A builder of assembly and test stations needs a six-axis electric Stewart platform: a table on six powered legs that lifts, shifts, tilts and turns a heavy workpiece under program control. Its customers now shim and jack such workpieces by hand, which is slow and doesn't repeat. It will build 40 platforms a year and keep one stock of spares for all of them.

Stations run indoors in ordinary workshop dust. The platform may hold a loaded pose for a whole shift. It must hold its load in a power cut, and a runaway axis must not wreck it. Drives and controller stand in a separate 220 V cabinet, whose cables plug into the platform.

Fixtures need an 800 x 800 mm table with DIN 650 size 8 T-slots at 100 mm and M6 threads between them at 100 mm. The floor has M16 anchors on a 150 mm grid. A crane with three straight slings sets the machine down.

Motions are measured one at a time from mid height.

| Need | Target or limit |
|---|---|
| Payload | 300 kg, centred up to 200 mm off the middle |
| Vertical travel | at least 130 mm in all |
| Sideways travel | at least 100 mm each way |
| Roll and pitch | at least 9° each way |
| Yaw | at least 15° each way |
| Lifting speed, loaded | at least 200 mm/s |
| Repeatability of the table | within 0.1 mm |
| Table top at its lowest | at most 800 mm above the floor |
| Floor circle | at most 1,300 mm |
| Mass | at most 500 kg |
| Cost to build, without cabinet | at most €25,000 |

---

**What the legs must do**

1. *Load.* Payload, table and upper joints come to about 435 kg, or 4.27 kN. The legs lean 27° at rest, so a centred load puts 4.27 / 6 / 0.888 = 0.80 kN on each. With the payload 200 mm off centre, force and moment balance of the level, unshifted table gives 0.15 to 1.45 kN. I estimate up to 2.0 kN with the table shifted by 100 mm or tilted by 9°.

2. *Joint circles.* The lower pins lie on a radius of 406 mm, the upper ones on 346 mm, each 50 mm to the side of its pair's radius. With the table level and unshifted, every leg then stays pressed at the brief's offset, which keeps joint play on one side. Scaled down to an upper radius of 270 mm, the layout would let a leg lift.

3. *Stroke.* A leg measures 640 mm between pins when drawn in. Of the motions asked, 9° of pitch from mid height needs the most, about 119 mm. I take 135 mm between switches and 4 mm more to each bumper.

**Driving a leg without a reducer**

4. *Screw or crank.* A rotary crank of 75 mm would need 1.45 kN x 0.075 m = 109 N m, so a low-backlash reducer of about 45:1 for every leg. A ball screw needs none, which serves the cost aim.

5. *Lead.* A 750 W motor gives 2.4 N m. With a 5 mm lead and 90% efficiency that is 2.4 x 2π x 0.9 / 0.005 = 2.7 kN continuous, and 8.1 kN at the 7.2 N m peak. A 10 mm lead would halve the continuous force to 1.36 kN, below the 1.45 kN needed. At 3,000 rpm the leg runs at 250 mm/s.

6. *Holding.* A ball screw runs back under load: 2.0 kN x 5 mm / 2π = 1.6 N m. Each motor has a 4 N m spring-applied brake.

7. *Motor in line at the foot.* A motor beside the barrel would shorten the leg but add a belt. The height limit leaves room for the motor in line, and at the foot its cables move little. Two 15 mm aluminium side plates carry the thrust round it. They stand 72 mm apart and clear the 70 mm motor by 1 mm a side.

8. *Screw bearings.* Two sealed 7202 angular-contact bearings sit in the coupling housing. Its shoulder takes thrust, and a screwed gland takes pull.

**The telescoping part**

9. *Barrel.* An aluminium extrusion carries keyways, switch slots and screw cores from the die, which saves broaching 240 bores a year. Its ends follow ISO 15552 size 63.

10. *Piston and rod.* Two acetal keys stop the piston from turning. The 40 mm chromed steel rod runs in a 21 mm bronze bush behind a wiper. It displaces 1,257 mm² x 250 mm/s = 19 l/min of air, so the barrel has a filtered 20 l/min breather.

11. *Runaway.* Polyurethane bumpers stand at both ends. I estimate 10 J of motion, plus the load's work when a leg runs inward, and 6.5 to 7.5 kN at the stop. That is with the torque off; a drive still pushing can bring 8.1 kN by itself.

**Joints that swing far without play**

12. *Crossed pivots.* The upper joints must tilt about 22° from rest, by estimate. Ordinary rod ends allow about 15°. So each end has a shaft turning in a block and a pin across the shaft's head; a swivel under the upper fork adds the last freedom.

13. *Shaft.* It is 42CrMo4, and its 30 mm seat begins 65 mm from the pin. At peak force the stress there is 8,100 x 65 / 2,651 mm³ = 200 MPa, without the notch effect of the step, whose fillet isn't in the model yet and must be sized. Under the estimated 2.0 kN, the near bearing of each 7206 pair carries about 2.0 x 114 / 41 = 5.6 kN, counted between bearing middles.

14. *Pin.* A hardened 20 mm pin runs in a sealed needle bearing. One ground size fits all, so spares interchange.

15. *One block for six places.* The same C45 block holds two shafts above and below. One dowel places it; the other enters a slot and only sets its angle. One programme and one spare serve the cost aim.

**Table and base**

16. *Table.* C45, 23 mm thick: 8 mm remains under the 15 mm T-slots. At about 108 kg it also loads the joints when the table is empty.

17. *Base.* A 1,130 mm disc of 20 mm S235 just holds the three block seats. At 30 mm it would weigh 72 kg more, about the whole margin to the mass limit. Three anchor holes outside the table's outline are tapped M20 for the slings, which must rise upright to a three-arm spreader to clear the table.

**Cables**

18. Power and encoder cables plug in at the motor's foot. Limit-switch leads run in covered slots and grooves to M8 sockets. One clamp a leg takes the pull of all four cables, which hang in slack loops to the base.

**Making, at 40 a year**

- Base: laser-cut, seats milled in one set-up, painted with the seats masked.
- Table: laser-cut blank, drilled and milled, top ground.
- Blocks, forks, motor plates, housings, front caps, side plates and clamps: milled. Bores that must align share a set-up.
- Shafts, pins, rods, studs, caps, swivel covers, glands, pistons, spacers, washers and bushes: turned; bearing seats, pins, rods and spacers ground.
- Piston keys: milled acetal.
- Barrels: extruded, sawn, faced and honed.
- Access covers and socket plates: laser-cut sheet. Bumpers: cut from tube.
- Bought: motors, couplings, ball screws, bearings, locknuts, seals, wipers, guide bands, magnets, switches, slot covers, sockets, breathers, nipples, plugs and fasteners.

**Assembly and service**

1. Press needle bearings and washers into the shafts; build the shafts into the blocks.
2. Fit piston, gland, bearings and locknut to the screw on the bench, then rod and stud.
3. Set the screw in its housing; add coupling, barrel and front cap.
4. Add motor plate, motor, side plates, forks, switches and sockets.
5. Bolt three blocks to the base and pin the legs to them. Hold the upper blocks in a jig that stands in the base's centre hole, and pin them.
6. Lower the table onto its dowels, bolt it and draw out the jig.
7. Connect the cables, set switches and brakes, snap in the slot covers and calibrate.

For service, pins pull out by a thread in the head. Grease enters through a barrel plug at 52 mm of stroke.

**Check against the brief**

- Payload: drive force met with the table level and unshifted, 2.7 kN continuous against 1.45 kN. The estimated 2.0 kN in shifted or tilted poses and the joint bearings' life are to be tested. At the drive's peak the near 7206 carries 22.5 kN by the count above, over its static rating of about 15 kN. Recount between pressure centres before release; if it stays over, limit the torque or enlarge the bearing.
- Power cut and whole-shift hold: met, 4 N m of brake against 1.6 N m.
- Dust: seals, wipers and filtered breathers are drawn; their life is to be tested.
- Runaway axis: not shown. Bumpers and joints must be worked out for a drive pushing at its peak, then tested.
- Table, slots, threads, anchors and slings: met as given, the slings with their spreader.
- Vertical travel: met, 149 mm against 130 mm.
- Sideways: met, at least 130 mm each way against 100 mm.
- Roll and pitch: met, 11° each way against 9°.
- Yaw: met, 20° each way against 15°.
- Lifting speed: met, 270 to 281 mm/s against 200 mm/s, except close to the ends of the stroke, where the controller slows the legs.
- Repeatability: open against 0.1 mm until the pin play below is cut, then to be tested.
- Lowest table height: met, 700 mm against 800 mm.
- Floor circle: met, 1,130 mm against 1,300 mm.
- Mass: met, 430 kg estimated against 500 kg.
- Cost: not costed; all parts and assembly must be priced against €25,000 before release. The direct screw, the common block and the extruded barrel serve it.

Weak spots that stay open:
- With the brief's 200 mm offset on a table shifted 100 mm sideways, or under a tall offset load on a tilted table, a leg can pull. Its needle-bearing play then shows as an estimated 0.02 to 0.10 mm of lost motion, up to the whole repeatability limit. Pins and needle bearings need a closer fit.
- The passive joints have no stops of their own. An upper fork would meet its block at about 26°, against the 22° that the strokes ask.
- The bumpers' figures are estimates until a drop test.

design.py (build123d, millimetres) builds the pieces and their assembly, and ends with product, the parts list, where each made piece names the folder of its shop programs. Its other words: bodies: what moves as one, the first standing still; joins: how the copies of a body hold; joints: a tree, each at 0 in the pose drawn; stops: copies that meet at the end of a range; loops: pins that close a linkage; couples: gears, screws, belts and cables; cables: drawn only; order: each copy with the way it comes from, and how far; show: about six seconds of the product at work; carries: the load of its use; yearly: how many are made in a year; spec: the ratings, loads, sizes and flows of such a product; drives: what moves each axis; tools: tool points with their payload; unit: two parts of one bought reducer or screw. Part 1 of 3:

FILE: design.py
"""Six-axis servo-cylinder pose platform (Stewart platform)."""
import math

from build123d import *


# ---------------------------------------------------------------- sizes
LEAD_IN = 0.5  # chamfer at bores, spigots and shaft ends
BREAK = 0.3  # edge break: the programs take it off the cut edges and hole mouths that a hand meets
ENTRY, LIP_ENTRY = 30, 20  # degrees from the axis: lead-in for a seal's rubber case, and for its lip
SLIP = 0.03  # clearance of a pilot, off the spigot
PRESS, BUSH_PRESS, DOWEL_PRESS = 0.05, 0.08, 0.02  # interference of washers and keys, of the rod's bush, of a dowel
SOFT_PRESS = 1  # a bumper in or on its seat: 2 to 3 per cent
RING_PRESS = 0.01  # a journal over its bearing's bore: k5
NIP = 0.5  # a bearing's cap, gland or cover stands this far off its housing, so that it clamps the outer rings
# Metric screws: pitch, clearance hole, counterbore and its depth, head and key
PITCH = {3: 0.5, 4: 0.7, 5: 0.8, 6: 1.0, 8: 1.25, 12: 1.75, 20: 2.5}
CLEAR = {3: 3.4, 4: 4.5, 5: 5.5, 6: 6.6, 8: 9}
COUNTERBORE = {4: (8, 4.5), 5: (9.5, 5.5), 6: (11, 6.5), 8: (14, 9)}
HEAD = {3: (5.5, 2.5), 4: (7, 3), 5: (8.5, 4), 6: (10, 5), 8: (13, 6)}
SINK = 2.24  # countersunk head over its thread, ISO 10642
FINE = 1.5  # pitch of the large fine threads

# Layout
HEIGHT = 700
PAIRS = (0, 120, 240)  # base pairs; the table pairs lie between them
TABLE_TURN = 60
LOWER_R, UPPER_R = 406, 346  # pins, along their pair's radius
PAIR_HALF = 50  # from that radius to each shaft

# Base
BASE_D, BASE_HOLE, BASE_T, BASE_EDGE = 1130, 310, 20, 1
ANCHOR_D, ANCHOR_GRID = 18, 150  # for M16
ANCHOR_ROWS = {1: (1.5, 2.5), 2: (0.5, 1.5, 2.5), 3: (0.5, 1.5)}  # row: columns, mirrored both ways
# Three anchor holes outside the table's outline are tapped for the lifting eyes, whose slings rise straight to a three-arm spreader; M16 still passes
# The rigger's eye bolts, DIN 580 M20, each seat on two washers DIN 6340 M20 (50 x 6): 18 of the 30 mm shank engage, and its tip stays 2 above the floor
LIFT_THREAD, LIFTS = 20, [(-3.5 * ANCHOR_GRID, 0), (1.5 * ANCHOR_GRID, 3 * ANCHOR_GRID), (1.5 * ANCHOR_GRID, -3 * ANCHOR_GRID)]
ANCHORS = [(sx * c * ANCHOR_GRID, sy * r * ANCHOR_GRID) for r, cs in ANCHOR_ROWS.items() for c in cs for sx in (1, -1) for sy in (1, -1)
           if (c, r) != (1.5, 3)]  # those four places lie under a block or are tapped
# The bare plate is handled by eye bolts DIN 580 M12, each on a washer DIN 6340 M12 (35 x 5); on site these holes take the clamps of the cabinet's cable set
EYE_THREAD, EYES = 12, [(-450, 0), (300, 300), (300, -300)]
SEAT_L, SEAT_W, SEAT_R, SEAT_X, SEAT_DEPTH = 93, 246, 8.5, 3.5, 1  # three seats, milled coplanar within 0.05 and left bare under the blocks
SEAT_Z = BASE_T - SEAT_DEPTH
EARTH, EARTH_WASHER = [(-375, 360)], (6.4, 12, 1.6)  # M6 stud for the cabinet's earth wire, on bare metal

# Table
TABLE, TABLE_T, TABLE_PITCH, SLOTS = 800, 23, 100, 7
TABLE_CORNER = 0.5  # radius that breaks its four upright edges
SLOT_NECK, SLOT_W, SLOT_H, SLOT_DEPTH = 8, 14.5, 7, 15  # T-slot DIN 650-8
GRID_THREAD = 6
RAMP_L, RAMP_ANGLE = 12, 30  # where a block's hole notches a slot, the notch's edges are bevelled so that a T-nut passes
MARK_L, MARK_W, MARK_DEPTH = 64, 3, 0.5  # centre mark

# Joint block: x along its bores toward the caps, z up from its seat
BLOCK_L, BLOCK_R = 80, 45
BLOCK_H, BLOCK_HALF = 2 * BLOCK_R, PAIR_HALF + BLOCK_R
FOOT_HALF, FOOT_T = 120, 21
BOLT_X, BOLT_Y = 27, 107.5
FOOT_BOLTS = [(sx * BOLT_X, sy * BOLT_Y) for sx in (1, -1) for sy in (1, -1)]
MIDDLE_BOLTS, MIDDLE_SUNK = [(BOLT_X, 0), (-BOLT_X, 0)], 8  # their heads lie flush
BLOCK_DOWELS = [(0, BOLT_Y), (0, -BOLT_Y)]
BLOCK_DOWEL, BLOCK_DOWEL_L, DOWEL_SEAT = 6, 24, 10
# In base and table, a block's first dowel enters a reamed hole and places it; the second enters a slot that points at the first, and only clocks it
DOWEL_SLOT_L, DOWEL_SLOT_W, DOWEL_DEPTH = 8, BLOCK_DOWEL + SLIP, DOWEL_SEAT + 2
BLOCK_OFFSET = 95  # from the pin to the block's middle

# Along a joint shaft, from its pin
BLOCK_FACE = BLOCK_OFFSET - BLOCK_L / 2
BLOCK_END = BLOCK_FACE + BLOCK_L
JOINT_BEARING = (30, 62, 16)  # 7206
SEAL, SEAL_LEAD_IN = (36, 47, 7), 0.6  # its seat's lead-in is 1 deep
LIP_D, LIP_T = 41, 3
SEAL_AT = BLOCK_FACE + LIP_T
NEAR_BEARING = SEAL_AT + SEAL[2]
SPACER_L, SPACER_BORE, INNER_SPACER_D = 25, 53, 38  # both spacers are ground to length together, so the matched bearings keep their own preload
FAR_BEARING = NEAR_BEARING + JOINT_BEARING[2] + SPACER_L
JOINT_NUT_AT = FAR_BEARING + JOINT_BEARING[2]
JOINT_NUT = (30, 45, 9)  # torqued home on the solid stack by a slotted-nut socket, 58 across, and locked by its own spring ring
SHAFT_END = JOINT_NUT_AT + JOINT_NUT[2] + 2 * FINE
BALL_R, BALL_W, FLAT_END = 28, 26, 44
CAP_D, CAP_T, CAP_PCD = 88, 8, 74
CAP_SCREWS = [(CAP_PCD / 2 * math.cos(a), CAP_PCD / 2 * math.sin(a)) for a in (math.radians(45 + 90 * k) for k in range(4))]

# Forks and pins
FORK_R, FORK_W, FORK_GAP, SHANK, SHANK_BLEND = 25, 56, 30, 40, 8
SLOT_LEAD_IN, SLOT_RUN_OUT = 1, 8  # chamfer inside each cheek, round its eye and on along both tangents: it leads the washers in
PIN_D = 20
PIN_RUN, EYE_D = PIN_D + 0.005, PIN_D + 0.03  # one size of pin, k5 (20.002 to 20.011), slides in eyes of F7 (20.020 to 20.041)
PIN_HEAD_D, PIN_HEAD_T, HEAD_SEAT_D = 23, 2, 23.5  # the pin stops on its head, flush in either cheek
PIN_NOSE, PIN_NECK_D, PIN_NECK_AT, PIN_NECK_R = 2.5, 19, 19.5, 0.5  # the nose opens the bearing's seals; the neck lies under the head and never reaches them
PULL_THREAD, PULL_THREAD_L = 6, 10  # in the head, for a puller
SET_SCREW_Y, SET_SCREW_L = (FORK_W + FORK_GAP) / 4, 12  # one in each cheek locks the pin against the wall of its eye; the one in the neck also keeps it in
LOWER_SET, UPPER_SET = 155, 0  # their angle about the pin, from outward toward the table: clear of block and base for a straight driver
# HK2020 in its catalogue seat, N6 (25.976 to 25.989), has a needle circle of F8 (20.020 to 20.053): 0.009 to 0.051 of play on the pin.
NEEDLE = (PIN_D + 0.035, 26, 20)
NEEDLE_SEAT = NEEDLE[1] - 0.02
WASHER_D, WASHER_PLAY = 42, 0.1  # play a side; it lies square to the leg, whose length it doesn't change
WASHER_RELIEF = 0.2  # between a washer's spigot and the needle bearing, so that the washer seats on the head's flat alone
WASHER_T = (FORK_GAP - BALL_W) / 2 - WASHER_PLAY

# Along a leg, from its lower pin: x outward, y along that pin
FOOT_AT, PLATE_T, SIDE_L, HOUSING_L, BARREL_L, FRONT_L = 38, 15, 162, 37, 262, 18
SIDE_AT = FOOT_AT + PLATE_T
MOTOR_AT = SIDE_AT + SIDE_L
HOUSING_AT = MOTOR_AT + PLATE_T
BARREL_AT = HOUSING_AT + HOUSING_L
FRONT_AT = BARREL_AT + BARREL_L
CAGE_X, CAGE_Y = 77, 102
SIDE_Y = (CAGE_Y - PLATE_T) / 2
CAGE_SCREW_X, CAGE_DOWEL_X, CAGE_DOWEL, CAGE_DOWEL_L = 25, 10, 5, 20
CAGE_SCREWS = [(sx * CAGE_SCREW_X, sy * SIDE_Y) for sy in (1, -1) for sx in (1, -1)]
CAGE_DOWELS = [(sx * CAGE_DOWEL_X, sy * SIDE_Y) for sy in (1, -1) for sx in (1, -1)]
CAGE_DOWEL_SEAT, CAGE_DOWEL_HOLE = 8, CAGE_DOWEL + SLIP  # pressed into fork and motor plate, the dowels slip into the side plates

# Motor: flange 70, pilot 60, holes on 75, shaft 14 x 30
MOTOR_W, MOTOR_PILOT, MOTOR_PCD, MOTOR_SHAFT, MOTOR_SHAFT_L = 70, 60, 75, 14, 30
FLANGE_T, STATOR_L, BRAKE_L, ENCODER_L, FLUTE_AT = 8, 80, 35, 43, 21.5
ROTOR_D, ROTOR_TO = 38, -16
BRAKE_END = -STATOR_L - BRAKE_L
ENCODER_D, ENCODER_H, DISC_D, DISC_AT, BOARD_T, COVER_WALL = 38, 18, 30, 14, 1.6, 2
WIRE_X, WIRE_PITCH, WIRE_HOLE = 16, 1.6, 8  # the winding's leads, through the brake
PLUG_Y, PLUG_Z, PLUG_PAD, PLUG_AXIS, PLUG_MOUTH = 16, -136, 39, 21, 37
MOTOR_SCREWS = [(sx * MOTOR_PCD / math.sqrt(8), sy * MOTOR_PCD / math.sqrt(8)) for sx in (1, -1) for sy in (1, -1)]
PLATE_SCREWS = [(sx * 16, sy * 32) for sx in (1, -1) for sy in (1, -1)]

# Barrel: ISO 15552 size 63, four M8 on a 56.5 square
BARREL_W, BARREL_R, BORE, PORT_SQUARE, PORT_DEPTH = 75, 8, 63, 56.5, 20
PORTS = [(sx * PORT_SQUARE / 2, sy * PORT_SQUARE / 2) for sx in (1, -1) for sy in (1, -1)]
REGISTER_L, NOSE_D = 5, 58
SWITCH_SLOT_Y, SWITCH_SLOT_D, SWITCH_SLOT_W, SWITCH_SLOT_X = 16, 4.3, 3.1, 34.6  # 4 mm C-slot
LINE_X, LINE_W, LINE_DEPTH = 23, 2, 1.2  # two fine grooves on each face
KEYWAY_W, KEYWAY_TO = 8.3, 34.5
CORNER = 4  # bevel of the black blocks

# Drive train
COUPLING_D, HUB_L, SPIDER_L, COUPLING_JOURNAL = 32, 10.3, 11.4, 12  # compact series, size 10
SPIDER_AT = MOTOR_AT + MOTOR_SHAFT_L - 0.7  # both clamp screws lie behind the window
SCREW_AT = SPIDER_AT + SPIDER_L
SCREW_NUT, SCREW_NUT_PITCH, SCREW_KEY = (15, 25, 7), 1, 6  # torqued on the bench, against a key in the screw's end, and locked by its own spring ring
THRUST_BEARING = (15, 35, 11)  # 7202 B-2RS: their four seals shut the greased barrel off from coupling and motor
THRUST_AT = SCREW_AT + HUB_L + 2 * SCREW_NUT_PITCH + SCREW_NUT[2]
SHOULDER_AT = THRUST_AT + 2 * THRUST_BEARING[2]
RING_SHOULDER = 30  # bears on the outer ring only
CHAMBER_D, SHOULDER_T, SCREW_HOLE = 53, 8, 23  # the housing's shoulder takes the leg's thrust, the gland its pull
GLAND_D, GLAND_PCD, GLAND_SKIRT, GLAND_WEB, BUMPER_SEAT = 54, 44, 1.5, 3, 2  # its skirt centres on the outer ring
GLAND_AT, GLAND_T = SHOULDER_AT - GLAND_SKIRT, GLAND_SKIRT + GLAND_WEB + BUMPER_SEAT
GLAND_SCREWS = [(GLAND_PCD / 2, 0), (0, GLAND_PCD / 2), (-GLAND_PCD / 2, 0), (0, -GLAND_PCD / 2)]
RECESS = 1  # clears an inner ring
# Bumpers of polyurethane, 90 Shore A, take a loaded leg that runs on at full speed without torque or brake (10 J, and its weight's work):
# the rear one by 5.4 of the 7 that it can give before metal meets, at 6.5 kN; the front one by 2.6 of 4, at 7.5 kN
REAR_BUMPER, FRONT_BUMPER = (SCREW_HOLE, 35, 15), (43, 54, 10)
SCREW_D, LEAD, SCREW_L, TIP_D, TIP_L = 20, 5, 247, 12, 12
TIP_WASHER = (6.4, 18, 1.6)  # ISO 7093
NUT_D, NUT_L, NUT_FLANGE_D, NUT_FLANGE_T, NUT_FLATS, NUT_PCD = 36, 40, 58, 10, 44, 47  # DIN 69051
NUT_SCREWS = [(NUT_PCD / 2 * math.cos(math.radians(a)), NUT_PCD / 2 * math.sin(math.radians(a))) for a in (-45, 0, 45, 135, 180, 225)]
NUT_TURN = 22.5  # in the piston: two of its screws straddle the nipple
PISTON_D, PISTON_L, PISTON_THREAD, PISTON_THREAD_L, BOSS_L = 61.5, 45, 35, 14, 6  # the boss carries the front bumper
BAND, BAND_AT = (57.8, 62.8, 5.6), (2, 26.5)
BAND_GROOVE = 5.8
MAGNET = (55, 61, 4)
KEY_W, KEY_L, KEY_H, KEY_FLOOR, KEY_AT = 8, 16, 7, 27.2, 17
# The nipple is sunk in the piston and feeds the nut's ring groove and lube hole; at 52 of the stroke, the controller's greasing position, it lies behind the barrel's plug
GREASE_D, GREASE_AT, NIPPLE_THREAD, NIPPLE_L, NIPPLE_ROOM, NIPPLE_SEAT = 3, 17, 6, 6, 12, 26.5
ACCESS_THREAD, ACCESS_PITCH, ACCESS_L = 10, 1, 5.5
# The rod draws in 169 cm3 a stroke, 19 l/min at full speed. A filter on the barrel's underside, beyond the guide bands' reach, lets it pass;
# the keyways take it round the piston, and a cross hole vents the rod's own bore
VENT_AT, VENT_BORE, VENT_FLATS, VENT_H = BARREL_L - 15, 6.5, 13, 5
ROD_VENT_D, ROD_VENT_AT = 2.5, PISTON_THREAD_L + 2.5
ROD_D, ROD_BORE, ROD_L = 40, 28, 192
ROD_RUN = ROD_D - 0.08  # as ground; its chrome brings it to f7
STUD_THREAD, STUD_THREAD_L, STUD_FLANGE_T, STUD_FLATS, STUD_NECK_D, STUD_NECK_L = 30, 18, 5, 34, 20, 6
FRONT_SPIGOT, ROD_HOLE, BUSH_D, BUSH_L = 12, 41, 46, 21
WIPER_D, WIPER_W, WIPER_LIP_D, WIPER_LIP_T = 48, 5, 45.5, 2  # groove and retaining lip, ISO 6195 type A
SWIVEL_BEARING, SWIVEL_SHOULDER = THRUST_BEARING, 29  # one bears 17 kN along the leg at rest, twice the drive's peak
SWIVEL_L = 2 * SWIVEL_BEARING[2]
SWIVEL_SEAT, STUD_JOURNAL = SWIVEL_L - NIP, SWIVEL_BEARING[0] + RING_PRESS
SWIVEL_D, SWIVEL_T = 55, 5
SWIVEL_SCREWS = [(sx * 12, sy * 18) for sx in (1, -1) for sy in (1, -1)]
END_WASHER_D, END_WASHER_T = 21, 5
FORK_L, FORK_FLOOR = 76, 29  # upper fork: base to pin, base to the slot's floor
SWITCH_W, SWITCH_L, SWITCH_REACH = 3, 22, 3.5  # from its middle to the magnet's, at the end of the stroke; set by sliding it in its slot
WINDOW_Y, WINDOW_Z, WINDOW_R, WINDOW_AT = 26, 29, 5.5, HOUSING_L / 2
COVER_Y, COVER_Z, COVER_T, COVER_SCREW_Y = 54, 33, 1.5, 21.2

# Wiring on the leg's inner face
# Each switch's lead lies under a cover strip in its slot, then in a groove under access cover and socket plate, and ends in a screwed M8 socket
CORE_D, LEAD_X = 1.1, 33.6  # a twin lead, 2.2 wide
LEAD_WAY_W, LEAD_WAY_FLOOR = 3, 32.5
STRIP_FLOOR, STRIP_L = 34.8, (80, 220)
SOCKET_PLATE_AT, SOCKET_PLATE_L, SOCKET_PLATE_R = 171, 58, 3
SOCKET_Y, SOCKET_AT, SOCKET_SCREW_AT = 29, 181, 195  # the sockets' backs lie in the motor's flutes
M8_THREAD, M8_PITCH, M8_FLAT, M8_PLAY, M8_HEX, M8_NUT_T, M8_THREAD_L, M8_BACK = 8, 0.5, 3.5, 0.2, 10, 2.5, 6, 10
# The clamp takes the pull of the cabinet's four cables, and shuts on the plate with each jacket squeezed by a tenth
CLAMP_L, CLAMP_W, CLAMP_H, CLAMP_SCREW_Y, CLAMP_AT = 80, 12, 12, 33.5, MOTOR_AT + PLATE_T / 2
CLAMP_GROOVES = [(-20, 6, 4), (-6, 10, 9), (7, 8, 7.2), (20, 6, 4)]  # place, width and depth: for cables of 4.5 (switches), 10 (power) and 8 (encoder)

# ---------------------------------------------------------------- geometry of the six legs
LOWER_Z, UPPER_Z = SEAT_Z + BLOCK_R, HEIGHT - TABLE_T - BLOCK_R
UP = Vector(0, 0, 1)


def radius(angle):
    return Vector(1, 0, 0).rotate(Axis.Z, angle)


class Leg:
    """One leg as drawn: its two pins, its axis and the frames of its moving bodies."""

    def __init__(self, pair, side):
        upper_pair = pair + side * TABLE_TURN
        self.outward, self.inward = radius(pair), -radius(upper_pair)
        self.foot = Vector(LOWER_R, side * PAIR_HALF, LOWER_Z).rotate(Axis.Z, pair)
        self.top = Vector(UPPER_R, -side * PAIR_HALF, UPPER_Z).rotate(Axis.Z, upper_pair)
        self.length = (self.top - self.foot).length
        self.axis = (self.top - self.foot).normalized()
        self.lower_pin = self.axis.cross(self.outward).normalized()
        self.upper_pin = self.inward.cross(self.axis).normalized()
        self.side = side
        self.cylinder = self.frame(self.foot, self.lower_pin, self.axis)
        self.fork = self.frame(self.top, self.upper_pin, self.axis)
        self.shafts = [self.frame(self.foot, self.lower_pin, self.outward), self.frame(self.top, self.upper_pin, self.inward)]

    @staticmethod
    def frame(origin, y, z):
        return Location(Plane(origin, y.cross(z), z))


LEGS = [Leg(pair, side) for pair in PAIRS for side in (-1, 1)]
LOWER_BLOCKS = [Rot(0, 0, a) * Pos(LOWER_R + BLOCK_OFFSET, 0, SEAT_Z) for a in PAIRS]
UPPER_BLOCKS = [Rot(0, 0, a + TABLE_TURN) * Pos(UPPER_R - BLOCK_OFFSET, 0, HEIGHT - TABLE_T) * Rot(0, 180, 0) for a in PAIRS]
BLOCKS = LOWER_BLOCKS + UPPER_BLOCKS

# The rod and what it carries, counted down from the upper pin
SWIVEL_FACE = -FORK_L - NIP
SWIVEL_AT = LEGS[0].length + SWIVEL_FACE
STUD_AT = SWIVEL_AT - STUD_NECK_L - STUD_FLANGE_T
ROD_AT = STUD_AT - ROD_L
PISTON_AT = ROD_AT + PISTON_THREAD_L - PISTON_L
NUT_AT = PISTON_AT - NUT_FLANGE_T
REAR_BUMPER_AT = SHOULDER_AT + GLAND_WEB
BOSS_AT = PISTON_L - BOSS_L
FRONT_BUMPER_AT = PISTON_AT + BOSS_AT
MAGNET_AT = BOSS_AT - MAGNET[2] - 1
WIPER_AT = FRONT_L - WIPER_LIP_T - WIPER_W
STROKE = 135  # between the limit switches, with 4 more to each bumper; the controller slows each leg toward these ends
TRAVEL = (REAR_BUMPER_AT + REAR_BUMPER[2] - NUT_AT, FRONT_AT - FRONT_SPIGOT - FRONT_BUMPER_AT - FRONT_BUMPER[2])  # bumper to bumper
SWITCH_AT = [PISTON_AT + MAGNET_AT + MAGNET[2] / 2 + s - SWITCH_L / 2 for s in (-SWITCH_REACH, STROKE + SWITCH_REACH)]


def spots(blocks, points):
    """Where these points of each block lie in plan."""
    return [tuple((block * Pos(*p)).position)[:2] for block in blocks for p in points]


# ---------------------------------------------------------------- features
LOW = (Align.CENTER, Align.CENTER, Align.MIN)
HIGH = (Align.CENTER, Align.CENTER, Align.MAX)


def corners(profile):
    """The (radius, z) corners of a lathe profile of (diameter, z) or (diameter, z, chamfer)."""
    points, out = [Vector(p[0] / 2, p[1]) for p in profile], []
    for k, (point, given) in enumerate(zip(points, profile)):
        near = (points[k - 1], points[(k + 1) % len(points)])
        out += [point + (n - point).normalized() * given[2] for n in near] if len(given) > 2 else [point]
    return [(p.X, p.Y) for p in out]


def section(profile):
    """Half section of a round piece, to be revolved about z."""
    with BuildSketch(Plane.XZ) as sketch:
        with BuildLine():
            Polyline(corners(profile), close=True)
        make_face()
    return sketch.sketch


def ring(bore, outside, length, edge=None):
    return [(d, z, edge) if edge else (d, z) for d, z in ((outside, 0), (outside, length), (bore, length), (bore, 0))]


def tap_drill(d):
    return math.ceil(round((d - PITCH[d]) * 10, 3)) / 10


def drill_depth(d, depth):
    return depth + math.ceil(3 * PITCH[d])


def slope(angle):
    return math.tan(math.radians(angle))


def bore(plane, points, *steps, lead_in=0, angle=45):
    """Cuts stepped holes of (diameter, depth) down from a plane."""
    profile, top = [(0, 0)], 0
    for d, depth in steps:
        profile += [(d, -top), (d, -depth)]
        top = depth
    if lead_in:
        profile[1:2] = [(steps[0][0] + 2 * lead_in, 0), (steps[0][0], -lead_in / slope(angle))]
    tool = Solid.revolve(section(profile + [(0, -top)]).face(), 360, Axis.Z)
    add([tool.moved(Location(plane) * Pos(*p)) for p in points], mode=Mode.SUBTRACT)


def tapped(plane, points, d, depth):
    bore(plane, points, (d, depth), (tap_drill(d), drill_depth(d, depth)))


def counterbored(plane, points, d, through):
    bore(plane, points, COUNTERBORE[d], (CLEAR[d], through))


def countersunk(plane, points, d, through):
    bore(plane, points, (CLEAR[d], through), lead_in=(SINK * d + 0.2 - CLEAR[d]) / 2)


def top(z):
    return Plane.XY.offset(z)


def under(z):
    """Looks down; y is reversed."""
    return Plane((0, 0, z), (1, 0, 0), (0, 0, -1))


def revolved(profile):
    with BuildPart() as piece:
        revolve(section(profile), Axis.Z)
    return piece.part


MIDDLE = [(0, 0)]


# ---------------------------------------------------------------- base and table
BASE_BOLTS, BASE_DOWELS = spots(LOWER_BLOCKS, FOOT_BOLTS + MIDDLE_BOLTS), spots(LOWER_BLOCKS, BLOCK_DOWELS[:1])
TABLE_BOLTS, TABLE_DOWELS = spots(UPPER_BLOCKS, FOOT_BOLTS + MIDDLE_BOLTS), spots(UPPER_BLOCKS, BLOCK_DOWELS[:1])
BASE_DOWEL_SLOTS = [Plane(block * Pos(*BLOCK_DOWELS[1])) for block in LOWER_BLOCKS]
TABLE_DOWEL_SLOTS = [Plane(Pos(0, 0, -HEIGHT) * block * Pos(*BLOCK_DOWELS[1])) for block in UPPER_BLOCKS]
SLOT_X = [(k - (SLOTS - 1) / 2) * TABLE_PITCH for k in range(SLOTS)]
GRID = [(k - SLOTS / 2) * TABLE_PITCH for k in range(SLOTS + 1)]
NOTCHES = [(slot, y) for slot in SLOT_X for x, y in TABLE_BOLTS if 0 < x - slot < SLOT_W / 2]
RAMP_SLOPE = slope(RAMP_ANGLE)
RAMP_TIP = SLOT_NECK / 2 + RAMP_L / 2 * RAMP_SLOPE  # from the slot's middle


def dowel_slot(grown=0):
    with BuildSketch() as slot:
        SlotOverall(DOWEL_SLOT_L + 2 * grown, DOWEL_SLOT_W + 2 * grown, rotation=90)
    return slot.sketch


def dowel_slots(planes):
    """Cuts a slot with its lead-in down from each plane."""
    for plane in planes:
        extrude(plane * dowel_slot(), amount=-DOWEL_DEPTH, mode=Mode.SUBTRACT)
        loft([plane * dowel_slot(LEAD_IN), plane.offset(-LEAD_IN) * dowel_slot()], ruled=True, mode=Mode.SUBTRACT)


def make_base():
    with BuildPart() as base:
        with BuildSketch():
            Circle(BASE_D / 2)
            Circle(BASE_HOLE / 2, mode=Mode.SUBTRACT)
            with Locations(*ANCHORS):
                Circle(ANCHOR_D / 2, mode=Mode.SUBTRACT)
        extrude(amount=BASE_T)
        chamfer([e for e in base.edges().group_by(Axis.Z)[-1] if e.radius > ANCHOR_D], BASE_EDGE)
        with BuildSketch(top(BASE_T)):
            with PolarLocations(LOWER_R + BLOCK_OFFSET + SEAT_X, len(PAIRS)):
                RectangleRounded(SEAT_L, SEAT_W, SEAT_R)
        extrude(amount=-SEAT_DEPTH, mode=Mode.SUBTRACT)
        bore(top(BASE_T), LIFTS, (LIFT_THREAD, BASE_T))
        bore(top(BASE_T), EYES, (EYE_THREAD, BASE_T))
        bore(top(BASE_T), EARTH, (6, BASE_T))
        bore(top(SEAT_Z), BASE_BOLTS, (8, SEAT_Z))
        bore(top(SEAT_Z), BASE_DOWELS, (BLOCK_DOWEL, SEAT_Z), lead_in=LEAD_IN)
        dowel_slots(BASE_DOWEL_SLOTS)
    return base.part


def make_table():
    with BuildPart() as table:
        Box(TABLE, TABLE, TABLE_T, align=HIGH)
        fillet(table.edges().filter_by(Axis.Z), TABLE_CORNER)
        with BuildSketch(Plane.XZ):
            with Locations(*[(x, -SLOT_DEPTH) for x in SLOT_X]):
                Rectangle(SLOT_NECK, SLOT_DEPTH, align=(Align.CENTER, Align.MIN))
                Rectangle(SLOT_W, SLOT_H, align=(Align.CENTER, Align.MIN))
        extrude(amount=TABLE / 2, both=True, mode=Mode.SUBTRACT)
        with BuildSketch():
            SlotOverall(MARK_L, MARK_W)
        extrude(amount=-MARK_DEPTH, mode=Mode.SUBTRACT)
        bore(top(0), [(x, y) for x in GRID for y in GRID], (GRID_THREAD, TABLE_T))
        bore(top(0), TABLE_BOLTS, (8, TABLE_T))
        with BuildSketch():
            with Locations(*NOTCHES):
                Polygon((0, -RAMP_TIP / RAMP_SLOPE), (RAMP_TIP, 0), (0, RAMP_TIP / RAMP_SLOPE), align=None)
        extrude(amount=SLOT_H - SLOT_DEPTH, mode=Mode.SUBTRACT)
        bore(under(-TABLE_T), [(x, -y) for x, y in TABLE_DOWELS], (BLOCK_DOWEL, DOWEL_DEPTH), lead_in=LEAD_IN)
        dowel_slots(TABLE_DOWEL_SLOTS)
    return table.part


# ---------------------------------------------------------------- end joints
BLOCK_AXES = [(PAIR_HALF, BLOCK_R), (-PAIR_HALF, BLOCK_R)]
BLOCK_STEPS = [(JOINT_BEARING[1], BLOCK_END - NEAR_BEARING), (SEAL[1], BLOCK_END - SEAL_AT), (LIP_D, BLOCK_L)]
BLOCK_CAP_SCREWS = [(y + u, z + v) for y, z in BLOCK_AXES for u, v in CAP_SCREWS]
CAP_THREAD_L = 12


def make_joint_block():
    with BuildPart() as block:
        with BuildSketch(Plane.YZ) as outline:
            Rectangle(2 * BLOCK_HALF, BLOCK_H, align=(Align.CENTER, Align.MIN))
            fillet(outline.vertices().group_by(Axis.Y)[-1], BLOCK_R)
            Rectangle(2 * FOOT_HALF, FOOT_T, align=(Align.CENTER, Align.MIN))
        extrude(amount=BLOCK_L / 2, both=True)
        end = Plane.YZ.offset(BLOCK_L / 2)
        bore(end, BLOCK_AXES, *BLOCK_STEPS, lead_in=2 * LEAD_IN)  # bearings, seal and lip
        bore(end.offset(NEAR_BEARING - BLOCK_END), BLOCK_AXES, SEAL[1:], lead_in=SEAL_LEAD_IN, angle=ENTRY)
        tapped(end, BLOCK_CAP_SCREWS, 5, CAP_THREAD_L)
        bore(top(BLOCK_H), MIDDLE_BOLTS, (COUNTERBORE[8][0], MIDDLE_SUNK), (CLEAR[8], BLOCK_H))
        counterbored(top(FOOT_T), FOOT_BOLTS, 8, FOOT_T)
        bore(under(0), BLOCK_DOWELS, (BLOCK_DOWEL - DOWEL_PRESS, FOOT_T), lead_in=LEAD_IN)
    return block.part


RELIEF_W, RELIEF = 3, 2.3  # thread relief: its width, and how far it lies under the thread's diameter
NECK_AT = math.sqrt(BALL_R ** 2 - (SEAL[0] / 2) ** 2)
SHAFT_JOURNAL = JOINT_BEARING[0] + RING_PRESS
WAIST_D, WAIST = JOINT_BEARING[0] - 0.4, (FAR_BEARING - SPACER_L + 3, FAR_BEARING - 3)  # eased between the two seats
SHAFT_PROFILE = [(0, NECK_AT), (SEAL[0], NECK_AT), (SEAL[0], NEAR_BEARING, 1), (SHAFT_JOURNAL, NEAR_BEARING),
                 (SHAFT_JOURNAL, WAIST[0]), (WAIST_D, WAIST[0]), (WAIST_D, WAIST[1]), (SHAFT_JOURNAL, WAIST[1]),
                 (SHAFT_JOURNAL, JOINT_NUT_AT - RELIEF_W), (JOINT_NUT[0] - RELIEF, JOINT_NUT_AT - RELIEF_W), (JOINT_NUT[0] - RELIEF, JOINT_NUT_AT),
                 (JOINT_NUT[0], JOINT_NUT_AT), (JOINT_NUT[0], SHAFT_END, 1.2), (0, SHAFT_END)]


def make_joint_shaft():
    with BuildPart() as shaft:
        Sphere(BALL_R)
        revolve(section(SHAFT_PROFILE), Axis.Z)  # journal and M30 x 1.5
        with Locations((0, BALL_W / 2 + BALL_R / 2, FLAT_END), (0, -BALL_W / 2 - BALL_R / 2, FLAT_END)):
            Box(3 * BALL_R, BALL_R, FLAT_END + BALL_R, align=HIGH, mode=Mode.SUBTRACT)
        for flat in (Plane.XZ, Plane.ZX):
            bore(flat.offset(BALL_W / 2), MIDDLE, (NEEDLE_SEAT, BALL_W / 2), lead_in=LEAD_IN)
    return shaft.part


SPACER_PROFILE = ring(SPACER_BORE, JOINT_BEARING[1] - 0.2, SPACER_L, LEAD_IN)


def make_bearing_spacer():
    return revolved(SPACER_PROFILE)


INNER_SPACER_PROFILE = ring(JOINT_BEARING[0] + 0.1, INNER_SPACER_D, SPACER_L, LEAD_IN)


def make_inner_spacer():
    return revolved(INNER_SPACER_PROFILE)


CAP_SPIGOT = BLOCK_END + NIP - JOINT_NUT_AT
CAP_PROFILE = [(0, CAP_T), (CAP_D, CAP_T, 1.5), (CAP_D, 0, LEAD_IN), (JOINT_BEARING[1] - 0.1, 0), (JOINT_BEARING[1] - 0.1, -CAP_SPIGOT, LEAD_IN),
               (SPACER_BORE, -CAP_SPIGOT, LEAD_IN), (SPACER_BORE, 0), (0, 0)]


def make_bearing_cap():
    with BuildPart() as cap:
        revolve(section(CAP_PROFILE), Axis.Z)
        counterbored(top(CAP_T), CAP_SCREWS, 5, CAP_T)
    return cap.part


WASHER_SPIGOT = (BALL_W - NEEDLE[2]) / 2 - WASHER_RELIEF
WASHER_PROFILE = [(WASHER_D, WASHER_T, 0.3), (WASHER_D, 0), (NEEDLE_SEAT + PRESS, 0), (NEEDLE_SEAT + PRESS, -WASHER_SPIGOT, 0.3),
                  (PIN_D + 0.5, -WASHER_SPIGOT, 0.3), (PIN_D + 0.5, WASHER_T, 0.3)]


def make_thrust_washer():
    return revolved(WASHER_PROFILE)


SET_SCREWS = [(SET_SCREW_Y, 0), (-SET_SCREW_Y, 0)]
CENTRE_D, PIN_HEAD_AT = 4, FORK_W / 2 - PIN_HEAD_T


def pin_profile(d):
    """Nose, raceway of that diameter, ramp, neck and head; the nose's end has a centre."""
    tip, end = PIN_RUN - 2 * PIN_NOSE * slope(LIP_ENTRY), FORK_W / 2
    return [(0, CENTRE_D / 2 - end), (CENTRE_D, -end), (tip, -end), (d, (d - tip) / 2 / slope(LIP_ENTRY) - end),
            (d, PIN_NECK_AT - (d - PIN_NECK_D) / 2 / slope(ENTRY)), (PIN_NECK_D, PIN_NECK_AT), (PIN_NECK_D, PIN_HEAD_AT),
            (PIN_HEAD_D, PIN_HEAD_AT, 0.3), (PIN_HEAD_D, end, 0.3), (0, end)]


def make_pivot_pin():
    with BuildPart() as pin:
        revolve(section(pin_profile(PIN_RUN)), Axis.Z)
        fillet(pin.edges().filter_by(GeomType.CIRCLE).filter_by_position(Axis.Z, PIN_HEAD_AT, PIN_HEAD_AT).sort_by(SortBy.RADIUS)[0], PIN_NECK_R)
        tapped(top(FORK_W / 2), MIDDLE, PULL_THREAD, PULL_THREAD_L)
        bore(top(FORK_W / 2), MIDDLE, (PULL_THREAD, 1), lead_in=LEAD_IN)
    return pin.part


def cheek_outline(root, flared=False):
    """An eye about the origin, blended into a shank that runs to y = root, where it may flare into a plate."""
    with BuildSketch() as outline:
        Circle(FORK_R)
        with Locations((0, root / 2)):
            Rectangle(SHANK, abs(root))
        if flared:
            with Locations((0, root)):
                Rectangle(CAGE_X, PLATE_T, align=(Align.CENTER, Align.MIN))
        fillet([v for v in outline.vertices() if 1 < abs(v.Y) < FORK_R or flared and abs(v.X) < FORK_R and abs(v.Y) > FORK_R], SHANK_BLEND)
    return outline.sketch


def eye_rim(angle):
    """Touches a fork's eyes at that angle about the pin; its x runs along the pin."""
    out = Vector(1, 0, 0).rotate(Axis.Y, -angle)
    return Plane(out * FORK_R, (0, 1, 0), out)


def cheeks(root, floor, set_angle, flared=False):
    """Two cheeks about a pin along y, from z = root; the slot between them ends at z = floor."""
    outline = cheek_outline(root, flared)
    with BuildPart() as fork:
        extrude(Plane.XZ * outline, amount=FORK_W / 2, both=True)
        Box(3 * FORK_R, FORK_GAP, 2 * abs(floor), mode=Mode.SUBTRACT)
        for side in (Plane.XZ, Plane.ZX):
            bore(side.offset(FORK_W / 2), MIDDLE, (HEAD_SEAT_D, PIN_HEAD_T))
            bore(side.offset(PIN_HEAD_AT), MIDDLE, (EYE_D, PIN_HEAD_AT), lead_in=LEAD_IN)
        run_out = math.copysign(SLOT_RUN_OUT, root)
        with BuildLine(Plane.XZ) as rim:
            Line((FORK_R, run_out), (FORK_R, 0))
            ThreePointArc((FORK_R, 0), (0, -math.copysign(FORK_R, root)), (-FORK_R, 0))
            Line((-FORK_R, 0), (-FORK_R, run_out))
        with BuildSketch(top(run_out)):  # the slot's lead-in
            inner, outer = (FORK_R - 2 * SLOT_LEAD_IN, FORK_GAP / 2 - SLOT_LEAD_IN), (FORK_R + SLOT_LEAD_IN, FORK_GAP / 2 + 2 * SLOT_LEAD_IN)
            Polygon((inner[0], -inner[1]), (outer[0], -outer[1]), outer, inner, align=None)
        sweep(path=rim.line, mode=Mode.SUBTRACT)
        bore(eye_rim(set_angle), SET_SCREWS, (5, FORK_R))  # set screws
    return fork.part


def make_lower_fork():
    arms = cheeks(FOOT_AT, FOOT_AT, LOWER_SET, flared=True)
    with BuildPart() as fork:
        with Locations((0, 0, FOOT_AT)):
            Box(CAGE_X, CAGE_Y, PLATE_T, align=LOW)
        add(arms)
        counterbored(under(FOOT_AT), CAGE_SCREWS, 6, PLATE_T)
        bore(top(SIDE_AT), CAGE_DOWELS, (CAGE_DOWEL - DOWEL_PRESS, PLATE_T), lead_in=LEAD_IN)
    return fork.part


SWIVEL_THREAD_L = 10


def make_upper_fork():
    arms = cheeks(-FORK_L, FORK_FLOOR - FORK_L, UPPER_SET)
    with BuildPart() as fork:
        add(arms)
        bore(under(-FORK_L), MIDDLE, (SWIVEL_BEARING[1], SWIVEL_SEAT), (SWIVEL_SHOULDER, FORK_FLOOR), lead_in=LEAD_IN)  # swivel
        tapped(under(-FORK_L), SWIVEL_SCREWS, 4, SWIVEL_THREAD_L)
    return fork.part


SWIVEL_PROFILE = [(SWIVEL_D, 0, LEAD_IN), (SWIVEL_D, SWIVEL_T, LEAD_IN), (SWIVEL_SHOULDER, SWIVEL_T), (SWIVEL_SHOULDER, SWIVEL_T - RECESS),
                  (STUD_NECK_D + 0.5, SWIVEL_T - RECESS), (STUD_NECK_D + 0.5, 0, LEAD_IN)]


def make_swivel_cover():
    with BuildPart() as cover:
        revolve(section(SWIVEL_PROFILE), Axis.Z)
        countersunk(under(0), SWIVEL_SCREWS, 4, SWIVEL_T)
    return cover.part


END_WASHER_PROFILE = ring(CLEAR[8], END_WASHER_D, END_WASHER_T, 0.3)


def make_swivel_washer():
    return revolved(END_WASHER_PROFILE)


# ---------------------------------------------------------------- motor cage
SIDE_THREAD_L, COVER_THREAD_L, CLAMP_THREAD_L = 15, 6, 9
CLAMP_SCREWS = [(CLAMP_SCREW_Y, 0), (-CLAMP_SCREW_Y, 0)]


def inner_face(width, z):
    """Looks out of the leg's inner face at that height; its x runs along the lower pin, its y down the leg."""
    return Plane((-width / 2, 0, z), (0, 1, 0), (-1, 0, 0))


def lead_ways():
    """Section of the grooves that carry on the barrel's two switch slots."""
    with BuildSketch() as grooves:
        with Locations((-LEAD_WAY_FLOOR, SWITCH_SLOT_Y), (-LEAD_WAY_FLOOR, -SWITCH_SLOT_Y)):
            Rectangle(CAGE_X / 2, LEAD_WAY_W, align=(Align.MAX, Align.CENTER))
    return grooves.sketch


def make_side_plate():
    with BuildPart() as plate:
        Box(CAGE_X, PLATE_T, SIDE_L, align=LOW)
        for end in (top(SIDE_L), under(0)):
            tapped(end, [(CAGE_SCREW_X, 0), (-CAGE_SCREW_X, 0)], 6, SIDE_THREAD_L)
            bore(end, [(CAGE_DOWEL_X, 0), (-CAGE_DOWEL_X, 0)], (CAGE_DOWEL_HOLE, CAGE_DOWEL_SEAT + 2), lead_in=LEAD_IN)
        tapped(inner_face(CAGE_X, SOCKET_SCREW_AT - SIDE_AT), MIDDLE, 3, COVER_THREAD_L)  # for the socket plate
    return plate.part


def make_motor_plate():
    grooves = lead_ways()
    with BuildPart() as plate:
        Box(CAGE_X, CAGE_Y, PLATE_T, align=LOW)
        for face in (top(PLATE_T), under(0)):
            bore(face, MIDDLE, (MOTOR_PILOT, PLATE_T / 2), lead_in=LEAD_IN)  # takes the pilots of motor and housing
        counterbored(top(PLATE_T), CAGE_SCREWS, 6, PLATE_T)
        bore(under(0), CAGE_DOWELS, (CAGE_DOWEL - DOWEL_PRESS, PLATE_T), lead_in=LEAD_IN)
        counterbored(under(0), PLATE_SCREWS, 5, PLATE_T)
        bore(under(0), MOTOR_SCREWS, (5, PLATE_T))
        extrude(grooves, amount=PLATE_T, mode=Mode.SUBTRACT)  # for the switches' leads
        tapped(inner_face(CAGE_X, CLAMP_AT - MOTOR_AT), CLAMP_SCREWS, 4, CLAMP_THREAD_L)
    return plate.part


# On the socket plate, from its middle
SOCKET_MIDDLE = SOCKET_PLATE_AT + SOCKET_PLATE_L / 2
SOCKETS, SOCKET_SCREWS, CLAMP_HOLES = ([(s * y, SOCKET_MIDDLE - z) for s in (1, -1)] for y, z in ((SOCKET_Y, SOCKET_AT), (SIDE_Y, SOCKET_SCREW_AT), (CLAMP_SCREW_Y, CLAMP_AT)))


def socket_section(play=0):
    """The M8 socket's thread, with the flat that keeps it from turning."""
    with BuildSketch() as keyed:
        Circle((M8_THREAD + play) / 2)
        with Locations((0, M8_FLAT + play / 2)):
            Rectangle(M8_THREAD, M8_THREAD, align=(Align.CENTER, Align.MIN), mode=Mode.SUBTRACT)
    return keyed.sketch


def make_socket_plate():
    hole = socket_section(M8_PLAY)
    with BuildPart() as plate:
        with BuildSketch():
            RectangleRounded(CAGE_Y, SOCKET_PLATE_L, SOCKET_PLATE_R)
            with Locations(*SOCKETS):
                add(hole, mode=Mode.SUBTRACT)
        extrude(amount=COVER_T)
        bore(top(COVER_T), SOCKET_SCREWS, (CLEAR[3], COVER_T))
        bore(top(COVER_T), CLAMP_HOLES, (CLEAR[4], COVER_T))
    return plate.part


def make_cable_clamp():
    with BuildPart() as clamp:
        Box(CLAMP_L, CLAMP_W, CLAMP_H, align=LOW)
        with BuildSketch(Plane.XZ):
            for x, width, depth in CLAMP_GROOVES:
                with Locations((x, 0)):
                    SlotOverall(2 * depth, width, rotation=90)
        extrude(amount=CLAMP_W / 2, both=True, mode=Mode.SUBTRACT)
        counterbored(top(CLAMP_H), CLAMP_SCREWS, 4, CLAMP_H)
    return clamp.part


# ---------------------------------------------------------------- cylinder
def block_outline():
    with BuildSketch() as outline:
        Rectangle(BARREL_W, BARREL_W)
        chamfer(outline.vertices(), CORNER)
    return outline.sketch


def spigot(face, length, way):
    """Profile of the register that centres in the barrel, and of the nose beyond it."""
    step, end = face + way * REGISTER_L, face + way * length
    return [(0, face), (BORE - SLIP, face), (BORE - SLIP, step, 0.3), (NOSE_D, step), (NOSE_D, end, LEAD_IN), (0, end)]


HOUSING_TOP, HOUSING_PILOT_L = GLAND_AT - NIP - HOUSING_AT, 3
CHAMBER_L, THRUST_SEAT = THRUST_AT - SHOULDER_T - HOUSING_AT, GLAND_AT - NIP - THRUST_AT
WINDOW = inner_face(BARREL_W, WINDOW_AT)
WINDOW_DEPTH, COVER_PLAY = 20, 0.6
COVER_SCREWS = [(COVER_SCREW_Y, 0), (-COVER_SCREW_Y, 0)]
PLATE_THREAD_L = 13


def make_coupling_housing():
    outline, grooves = block_outline(), lead_ways()
    with BuildPart() as housing:
        extrude(outline, amount=HOUSING_L)
        revolve(section(spigot(HOUSING_L, HOUSING_TOP - HOUSING_L, 1)), Axis.Z)  # bearing nose
        revolve(section([(0, 0), (MOTOR_PILOT - SLIP, 0), (MOTOR_PILOT - SLIP, -HOUSING_PILOT_L, LEAD_IN), (0, -HOUSING_PILOT_L)]), Axis.Z)
        bore(top(HOUSING_TOP), MIDDLE, (THRUST_BEARING[1], THRUST_SEAT), (RING_SHOULDER, THRUST_SEAT + SHOULDER_T), lead_in=LEAD_IN)
        bore(under(-HOUSING_PILOT_L), MIDDLE, (CHAMBER_D, CHAMBER_L + HOUSING_PILOT_L), lead_in=LEAD_IN)
        counterbored(under(0), PORTS, 8, HOUSING_L)
        tapped(under(0), PLATE_SCREWS, 5, PLATE_THREAD_L)
        bore(top(HOUSING_TOP), GLAND_SCREWS, (CLEAR[4], THRUST_SEAT + SHOULDER_T))
        with BuildSketch(WINDOW):  # window to the coupling
            RectangleRounded(WINDOW_Y, WINDOW_Z, WINDOW_R)
        extrude(amount=-WINDOW_DEPTH, mode=Mode.SUBTRACT)
        with BuildSketch(WINDOW):  # the cover lies flush
            RectangleRounded(COVER_Y + COVER_PLAY, COVER_Z + COVER_PLAY, WINDOW_R)
        extrude(amount=-COVER_T, mode=Mode.SUBTRACT)
        tapped(WINDOW.offset(-COVER_T), COVER_SCREWS, 3, COVER_THREAD_L)
        extrude(grooves, amount=HOUSING_L, mode=Mode.SUBTRACT)  # for the switches' leads, walled off from the coupling
    return housing.part


def make_access_cover():
    with BuildPart() as cover:
        with BuildSketch():
            RectangleRounded(COVER_Y, COVER_Z, WINDOW_R)
        extrude(amount=COVER_T)
        bore(top(COVER_T), COVER_SCREWS, (CLEAR[3], COVER_T))
    return cover.part


GLAND_PROFILE = [(GLAND_D, 0, LEAD_IN), (GLAND_D, GLAND_T, LEAD_IN), (REAR_BUMPER[1] - SOFT_PRESS, GLAND_T, LEAD_IN),
                 (REAR_BUMPER[1] - SOFT_PRESS, GLAND_T - BUMPER_SEAT), (SCREW_HOLE, GLAND_T - BUMPER_SEAT), (SCREW_HOLE, GLAND_SKIRT + NIP),
                 (RING_SHOULDER, GLAND_SKIRT + NIP), (RING_SHOULDER, GLAND_SKIRT), (THRUST_BEARING[1] + SLIP, GLAND_SKIRT), (THRUST_BEARING[1] + SLIP, 0, 0.3)]


def make_bearing_gland():
    with BuildPart() as gland:
        revolve(section(GLAND_PROFILE), Axis.Z)
        bore(top(GLAND_T), GLAND_SCREWS, (4, GLAND_T))
    return gland.part


def make_rear_bumper():
    return revolved(ring(*REAR_BUMPER))


def make_front_bumper():
    return revolved(ring(*FRONT_BUMPER))

def barrel_section(bore_d=BORE):
    """The extruded profile."""
    with BuildSketch() as profile:
        RectangleRounded(BARREL_W, BARREL_W, BARREL_R)
        Circle(bore_d / 2, mode=Mode.SUBTRACT)
        RectangleRounded(KEYWAY_W, 2 * KEYWAY_TO, 0.5, mode=Mode.SUBTRACT)
        with Locations(*PORTS):
            Circle(tap_drill(8) / 2, mode=Mode.SUBTRACT)
        with PolarLocations(0, 3, 0, 270):
            with Locations((SWITCH_SLOT_X, SWITCH_SLOT_Y), (SWITCH_SLOT_X, -SWITCH_SLOT_Y)):
                Circle(SWITCH_SLOT_D / 2, mode=Mode.SUBTRACT)
                Rectangle(SWITCH_SLOT_D, SWITCH_SLOT_W, align=(Align.MIN, Align.CENTER), mode=Mode.SUBTRACT)
        with PolarLocations(0, 4):
            with Locations((LINE_X, -BARREL_W / 2), (-LINE_X, -BARREL_W / 2)):
                Rectangle(LINE_W, 2 * LINE_DEPTH, mode=Mode.SUBTRACT)
    return profile.sketch


def make_barrel():
    profile = barrel_section()
    with BuildPart() as barrel:
        extrude(profile, amount=BARREL_L)
        for end in (top(BARREL_L), under(0)):
            bore(end, MIDDLE, (BORE, REGISTER_L), lead_in=LEAD_IN)
            bore(end, PORTS, (8, PORT_DEPTH))
        bore(Plane.YZ.offset(BARREL_W / 2), [(0, BARREL_L / 2)], (ACCESS_THREAD, BARREL_W / 4))  # for the grease gun's nozzle
        bore(inner_face(BARREL_W, VENT_AT), MIDDLE, (ACCESS_THREAD, BARREL_W / 4))  # for the breather
    return barrel.part


def make_front_cap():
    outline = block_outline()
    with BuildPart() as cap:
        extrude(outline, amount=FRONT_L)
        revolve(section(spigot(0, FRONT_SPIGOT, -1)), Axis.Z)
        bore(under(-FRONT_SPIGOT), MIDDLE, (BUSH_D, BUSH_L), (ROD_HOLE, FRONT_SPIGOT + FRONT_L), lead_in=LEAD_IN)
        bore(top(FRONT_L), MIDDLE, (WIPER_LIP_D, WIPER_LIP_T), (WIPER_D, WIPER_LIP_T + WIPER_W), lead_in=LEAD_IN)
        counterbored(top(FRONT_L), PORTS, 8, FRONT_L)
    return cap.part


BUSH_PROFILE = ring(ROD_D + 0.05, BUSH_D + BUSH_PRESS, BUSH_L, LEAD_IN)  # the bore closes to 40 as it is pressed in


def make_rod_bush():
    return revolved(BUSH_PROFILE)


NUT_ROOM = PISTON_L - PISTON_THREAD_L
PISTON_PROFILE = [(PISTON_D, 0, LEAD_IN),
                  *[p for z in BAND_AT for p in ((PISTON_D, z), (BAND[0], z), (BAND[0], z + BAND_GROOVE), (PISTON_D, z + BAND_GROOVE))],
                  (PISTON_D, MAGNET_AT), (MAGNET[0] - 0.1, MAGNET_AT), (MAGNET[0] - 0.1, BOSS_AT, LEAD_IN),
                  (FRONT_BUMPER[0] + SOFT_PRESS, BOSS_AT), (FRONT_BUMPER[0] + SOFT_PRESS, PISTON_L, LEAD_IN),
                  (PISTON_THREAD, PISTON_L, LEAD_IN), (PISTON_THREAD, NUT_ROOM), (NUT_D, NUT_ROOM), (NUT_D, 0, LEAD_IN)]
NUT_THREAD_L = 13
PISTON_SCREWS = [tuple(Vector(p).rotate(Axis.Z, -NUT_TURN))[:2] for p in NUT_SCREWS]  # seen from below


def make_piston():
    with BuildPart() as piston:
        revolve(section(PISTON_PROFILE), Axis.Z)
        tapped(under(0), PISTON_SCREWS, 6, NUT_THREAD_L)
        for side in (1, -1):
            with BuildSketch(Plane((0, side * KEY_FLOOR, KEY_AT), (0, 0, 1), (0, side, 0))):
                SlotOverall(KEY_L, KEY_W)
            extrude(amount=KEY_H, mode=Mode.SUBTRACT)
        bore(Plane.YZ.offset(PISTON_D / 2), [(0, GREASE_AT)], (NIPPLE_ROOM, PISTON_D / 2 - NIPPLE_SEAT), (NIPPLE_THREAD, PISTON_D / 2))  # the nipple, open to the nut
    return piston.part


def make_piston_key():
    with BuildPart() as key:
        with BuildSketch():
            SlotOverall(KEY_L, KEY_W + PRESS)
        extrude(amount=KEY_H)
        chamfer(key.faces().sort_by(Axis.Z)[-1].edges(), LEAD_IN)
    return key.part


ROD_THREAD_L = STUD_THREAD_L + 2
ROD_PROFILE = [(PISTON_THREAD, 0, 1), (PISTON_THREAD, PISTON_THREAD_L - RELIEF_W), (PISTON_THREAD - RELIEF, PISTON_THREAD_L - RELIEF_W), (PISTON_THREAD - RELIEF, PISTON_THREAD_L),
               (ROD_RUN, PISTON_THREAD_L, 0.3), (ROD_RUN, ROD_L, LEAD_IN), (STUD_THREAD, ROD_L, LEAD_IN), (STUD_THREAD, ROD_L - ROD_THREAD_L),
               (ROD_BORE, ROD_L - ROD_THREAD_L), (ROD_BORE, 0, LEAD_IN)]


def make_rod():
    with BuildPart() as rod:
        revolve(section(ROD_PROFILE), Axis.Z)
        bore(inner_face(ROD_RUN, ROD_VENT_AT), MIDDLE, (ROD_VENT_D, ROD_RUN / 2))  # it stops short of the rod's bush
    return rod.part


STUD_SHOULDER = STUD_FLANGE_T + STUD_NECK_L
STUD_TOP = STUD_SHOULDER + SWIVEL_L - 0.5  # the washer bears on the inner ring
STUD_PROFILE = [(0, -STUD_THREAD_L), (STUD_THREAD, -STUD_THREAD_L, 1.2), (STUD_THREAD, -RELIEF_W), (STUD_THREAD - RELIEF, -RELIEF_W), (STUD_THREAD - RELIEF, 0),
                (ROD_D - 0.5, 0, 0.3), (ROD_D - 0.5, STUD_FLANGE_T, LEAD_IN), (STUD_NECK_D, STUD_FLANGE_T), (STUD_NECK_D, STUD_SHOULDER, 0.3),
                (STUD_JOURNAL, STUD_SHOULDER), (STUD_JOURNAL, STUD_TOP, LEAD_IN), (0, STUD_TOP)]
STUD_TAP_L = 17


def make_rod_stud():
    with BuildPart() as stud:
        revolve(section(STUD_PROFILE), Axis.Z)
        tapped(top(STUD_TOP), MIDDLE, 8, STUD_TAP_L)
        with Locations((0, STUD_FLATS / 2 + 5, 0), (0, -STUD_FLATS / 2 - 5, 0)):  # spanner flats
            Box(ROD_D, 10, STUD_FLANGE_T, align=LOW, mode=Mode.SUBTRACT)
    return stud.part


TIP_PROFILE = ring(TIP_D, ROD_BORE - 0.4, TIP_L, LEAD_IN)


def make_tip_bush():
    return revolved(TIP_PROFILE)


# ---------------------------------------------------------------- bought parts
def make_cap_screw(d, length):
    head, key = HEAD[d]
    with BuildPart() as screw:
        revolve(section([(0, d), (head, d, d / 10), (head, 0), (d, 0), (d, -length, d / 10), (0, -length)]), Axis.Z)
        with BuildSketch(top(d)):
            RegularPolygon(key / 2, 6, major_radius=False)
        extrude(amount=-0.55 * d, mode=Mode.SUBTRACT)
    return screw.part


def make_sunk_screw(d, length):
    with BuildPart() as screw:
        revolve(section([(0, 0), (SINK * d, 0), (d, (d - SINK * d) / 2), (d, -length, d / 10), (0, -length)]), Axis.Z)
        with BuildSketch():
            RegularPolygon(1.25, 6, major_radius=False)
        extrude(amount=-0.45 * d, mode=Mode.SUBTRACT)
    return screw.part


def make_button_screw(d, length):
    with BuildPart() as screw:
        revolve(section([(0, 0.55 * d), (0.8 * d, 0.55 * d), (1.7 * d, 0.25 * d), (1.9 * d, 0), (d, 0), (d, -length, d / 10), (0, -length)]), Axis.Z)
        with BuildSketch(top(0.55 * d)):
            RegularPolygon(1, 6, major_radius=False)
        extrude(amount=-0.35 * d, mode=Mode.SUBTRACT)
    return screw.part


def make_set_screw(d, length):
    with BuildPart() as screw:
        revolve(section([(0, 0), (d, 0), (d, -length, 0.6), (0, -length)]), Axis.Z)
        with BuildSketch():
            RegularPolygon(d / 4, 6, major_radius=False)
        extrude(amount=-3, mode=Mode.SUBTRACT)
    return screw.part


def make_dowel(d, length):
    return revolved([(0, 0), (d, 0, d / 10), (d, length, d / 10), (0, length)])


def make_inner_ring(d, outside, width):
    land, race = d + 0.36 * (outside - d), d + 0.22 * (outside - d)
    return revolved([(d, 0, 0.6), (land, 0), (land, 0.25 * width), (race, 0.4 * width), (race, 0.6 * width), (land, 0.75 * width), (land, width), (d, width, 0.6)])


def make_outer_ring(d, outside, width, sealed=False):
    land, race, shoulder = d + 0.36 * (outside - d) + 0.2, d + 0.22 * (outside - d) + 0.2, d + 0.65 * (outside - d)
    sunk = 0.5 if sealed else 0.2 * width
    return revolved([(outside, 0, 0.6), (outside, width, 0.6), (shoulder, width), (shoulder, width - sunk), (land, width - sunk), (land, 0.75 * width), (race, 0.6 * width),
                     (race, 0.4 * width), (land, 0.25 * width), (land, sunk), (shoulder, sunk), (shoulder, 0)])


def make_locknut(d, outside, width):
    """The collar on its back holds the spring ring that grips the thread."""
    with BuildPart() as nut:
        revolve(section([(d, 0), (0.9 * outside, 0), (outside, 1), (outside, width - 2, 0.5), (outside - 5, width - 2), (outside - 5, width, 0.5), (d, width)]), Axis.Z)
        with PolarLocations(outside / 2, 4):
            Box(4, outside / 8, 2 * width, mode=Mode.SUBTRACT)
    return nut.part


def make_lip_seal(d, outside, width):
    return revolved([(outside, 0), (outside, width), (outside - 3, width), (outside - 3, 1.5), (d + 4, 1.5), (d + 2, width - 1), (d, width - 1), (d, width - 2), (d + 2, 0)])


def make_wiper():
    heel, tip = WIPER_W - 0.2, WIPER_W + WIPER_LIP_T - 0.2
    return revolved([(ROD_HOLE, 0), (WIPER_D, 0), (WIPER_D, heel), (WIPER_LIP_D - 1, heel), (ROD_HOLE + 0.5, tip), (ROD_RUN, tip), (ROD_RUN, tip - 1), (ROD_HOLE, heel - 1)])


def motor_section():
    with BuildSketch() as outline:
        Rectangle(MOTOR_W, MOTOR_W)
        with PolarLocations(0, 4):
            with Locations((FLUTE_AT, FLUTE_AT)):
                RectangleRounded(MOTOR_W / 2, MOTOR_W / 2, 5, align=Align.MIN, mode=Mode.SUBTRACT)
    return outline.sketch


def make_motor():
    """Flange and wound stator; the mounting face is z = 0."""
    body = motor_section()
    with BuildPart() as motor:
        extrude(body, amount=-STATOR_L)
        chamfer(motor.faces().sort_by(Axis.Z)[0].edges(), LEAD_IN)
        with BuildSketch():
            RectangleRounded(MOTOR_W, MOTOR_W, 4)
        extrude(amount=-FLANGE_T)
        revolve(section([(0, 0), (MOTOR_PILOT - SLIP, 0), (MOTOR_PILOT - SLIP, 2.5, LEAD_IN), (0, 2.5)]), Axis.Z)
        bore(top(0), MOTOR_SCREWS, (CLEAR[5], FLANGE_T))
        bore(under(-STATOR_L), MIDDLE, (ROTOR_D + 1, STATOR_L + ROTOR_TO + 0.2), (MOTOR_SHAFT + 0.1, STATOR_L + 2.5))
    return motor.part


def make_motor_rotor():
    """With the encoder's code disc on its tail."""
    disc = BRAKE_END - DISC_AT
    return revolved([(0, MOTOR_SHAFT_L), (MOTOR_SHAFT, MOTOR_SHAFT_L, LEAD_IN), (MOTOR_SHAFT, ROTOR_TO), (ROTOR_D, ROTOR_TO), (ROTOR_D, -STATOR_L + 0.2),
                     (MOTOR_SHAFT, -STATOR_L + 0.2), (MOTOR_SHAFT, disc), (DISC_D, disc), (DISC_D, disc - 1), (0, disc - 1)])


def make_motor_brake():
    body = motor_section()
    with BuildPart() as brake:
        extrude(body, amount=-BRAKE_L)
        chamfer(brake.faces().sort_by(Axis.Z)[0].edges(), LEAD_IN)
        bore(top(0), MIDDLE, (MOTOR_SHAFT + 0.1, BRAKE_L))
        bore(top(0), [(WIRE_X, -PLUG_Y)], (WIRE_HOLE, BRAKE_L))
    return brake.part
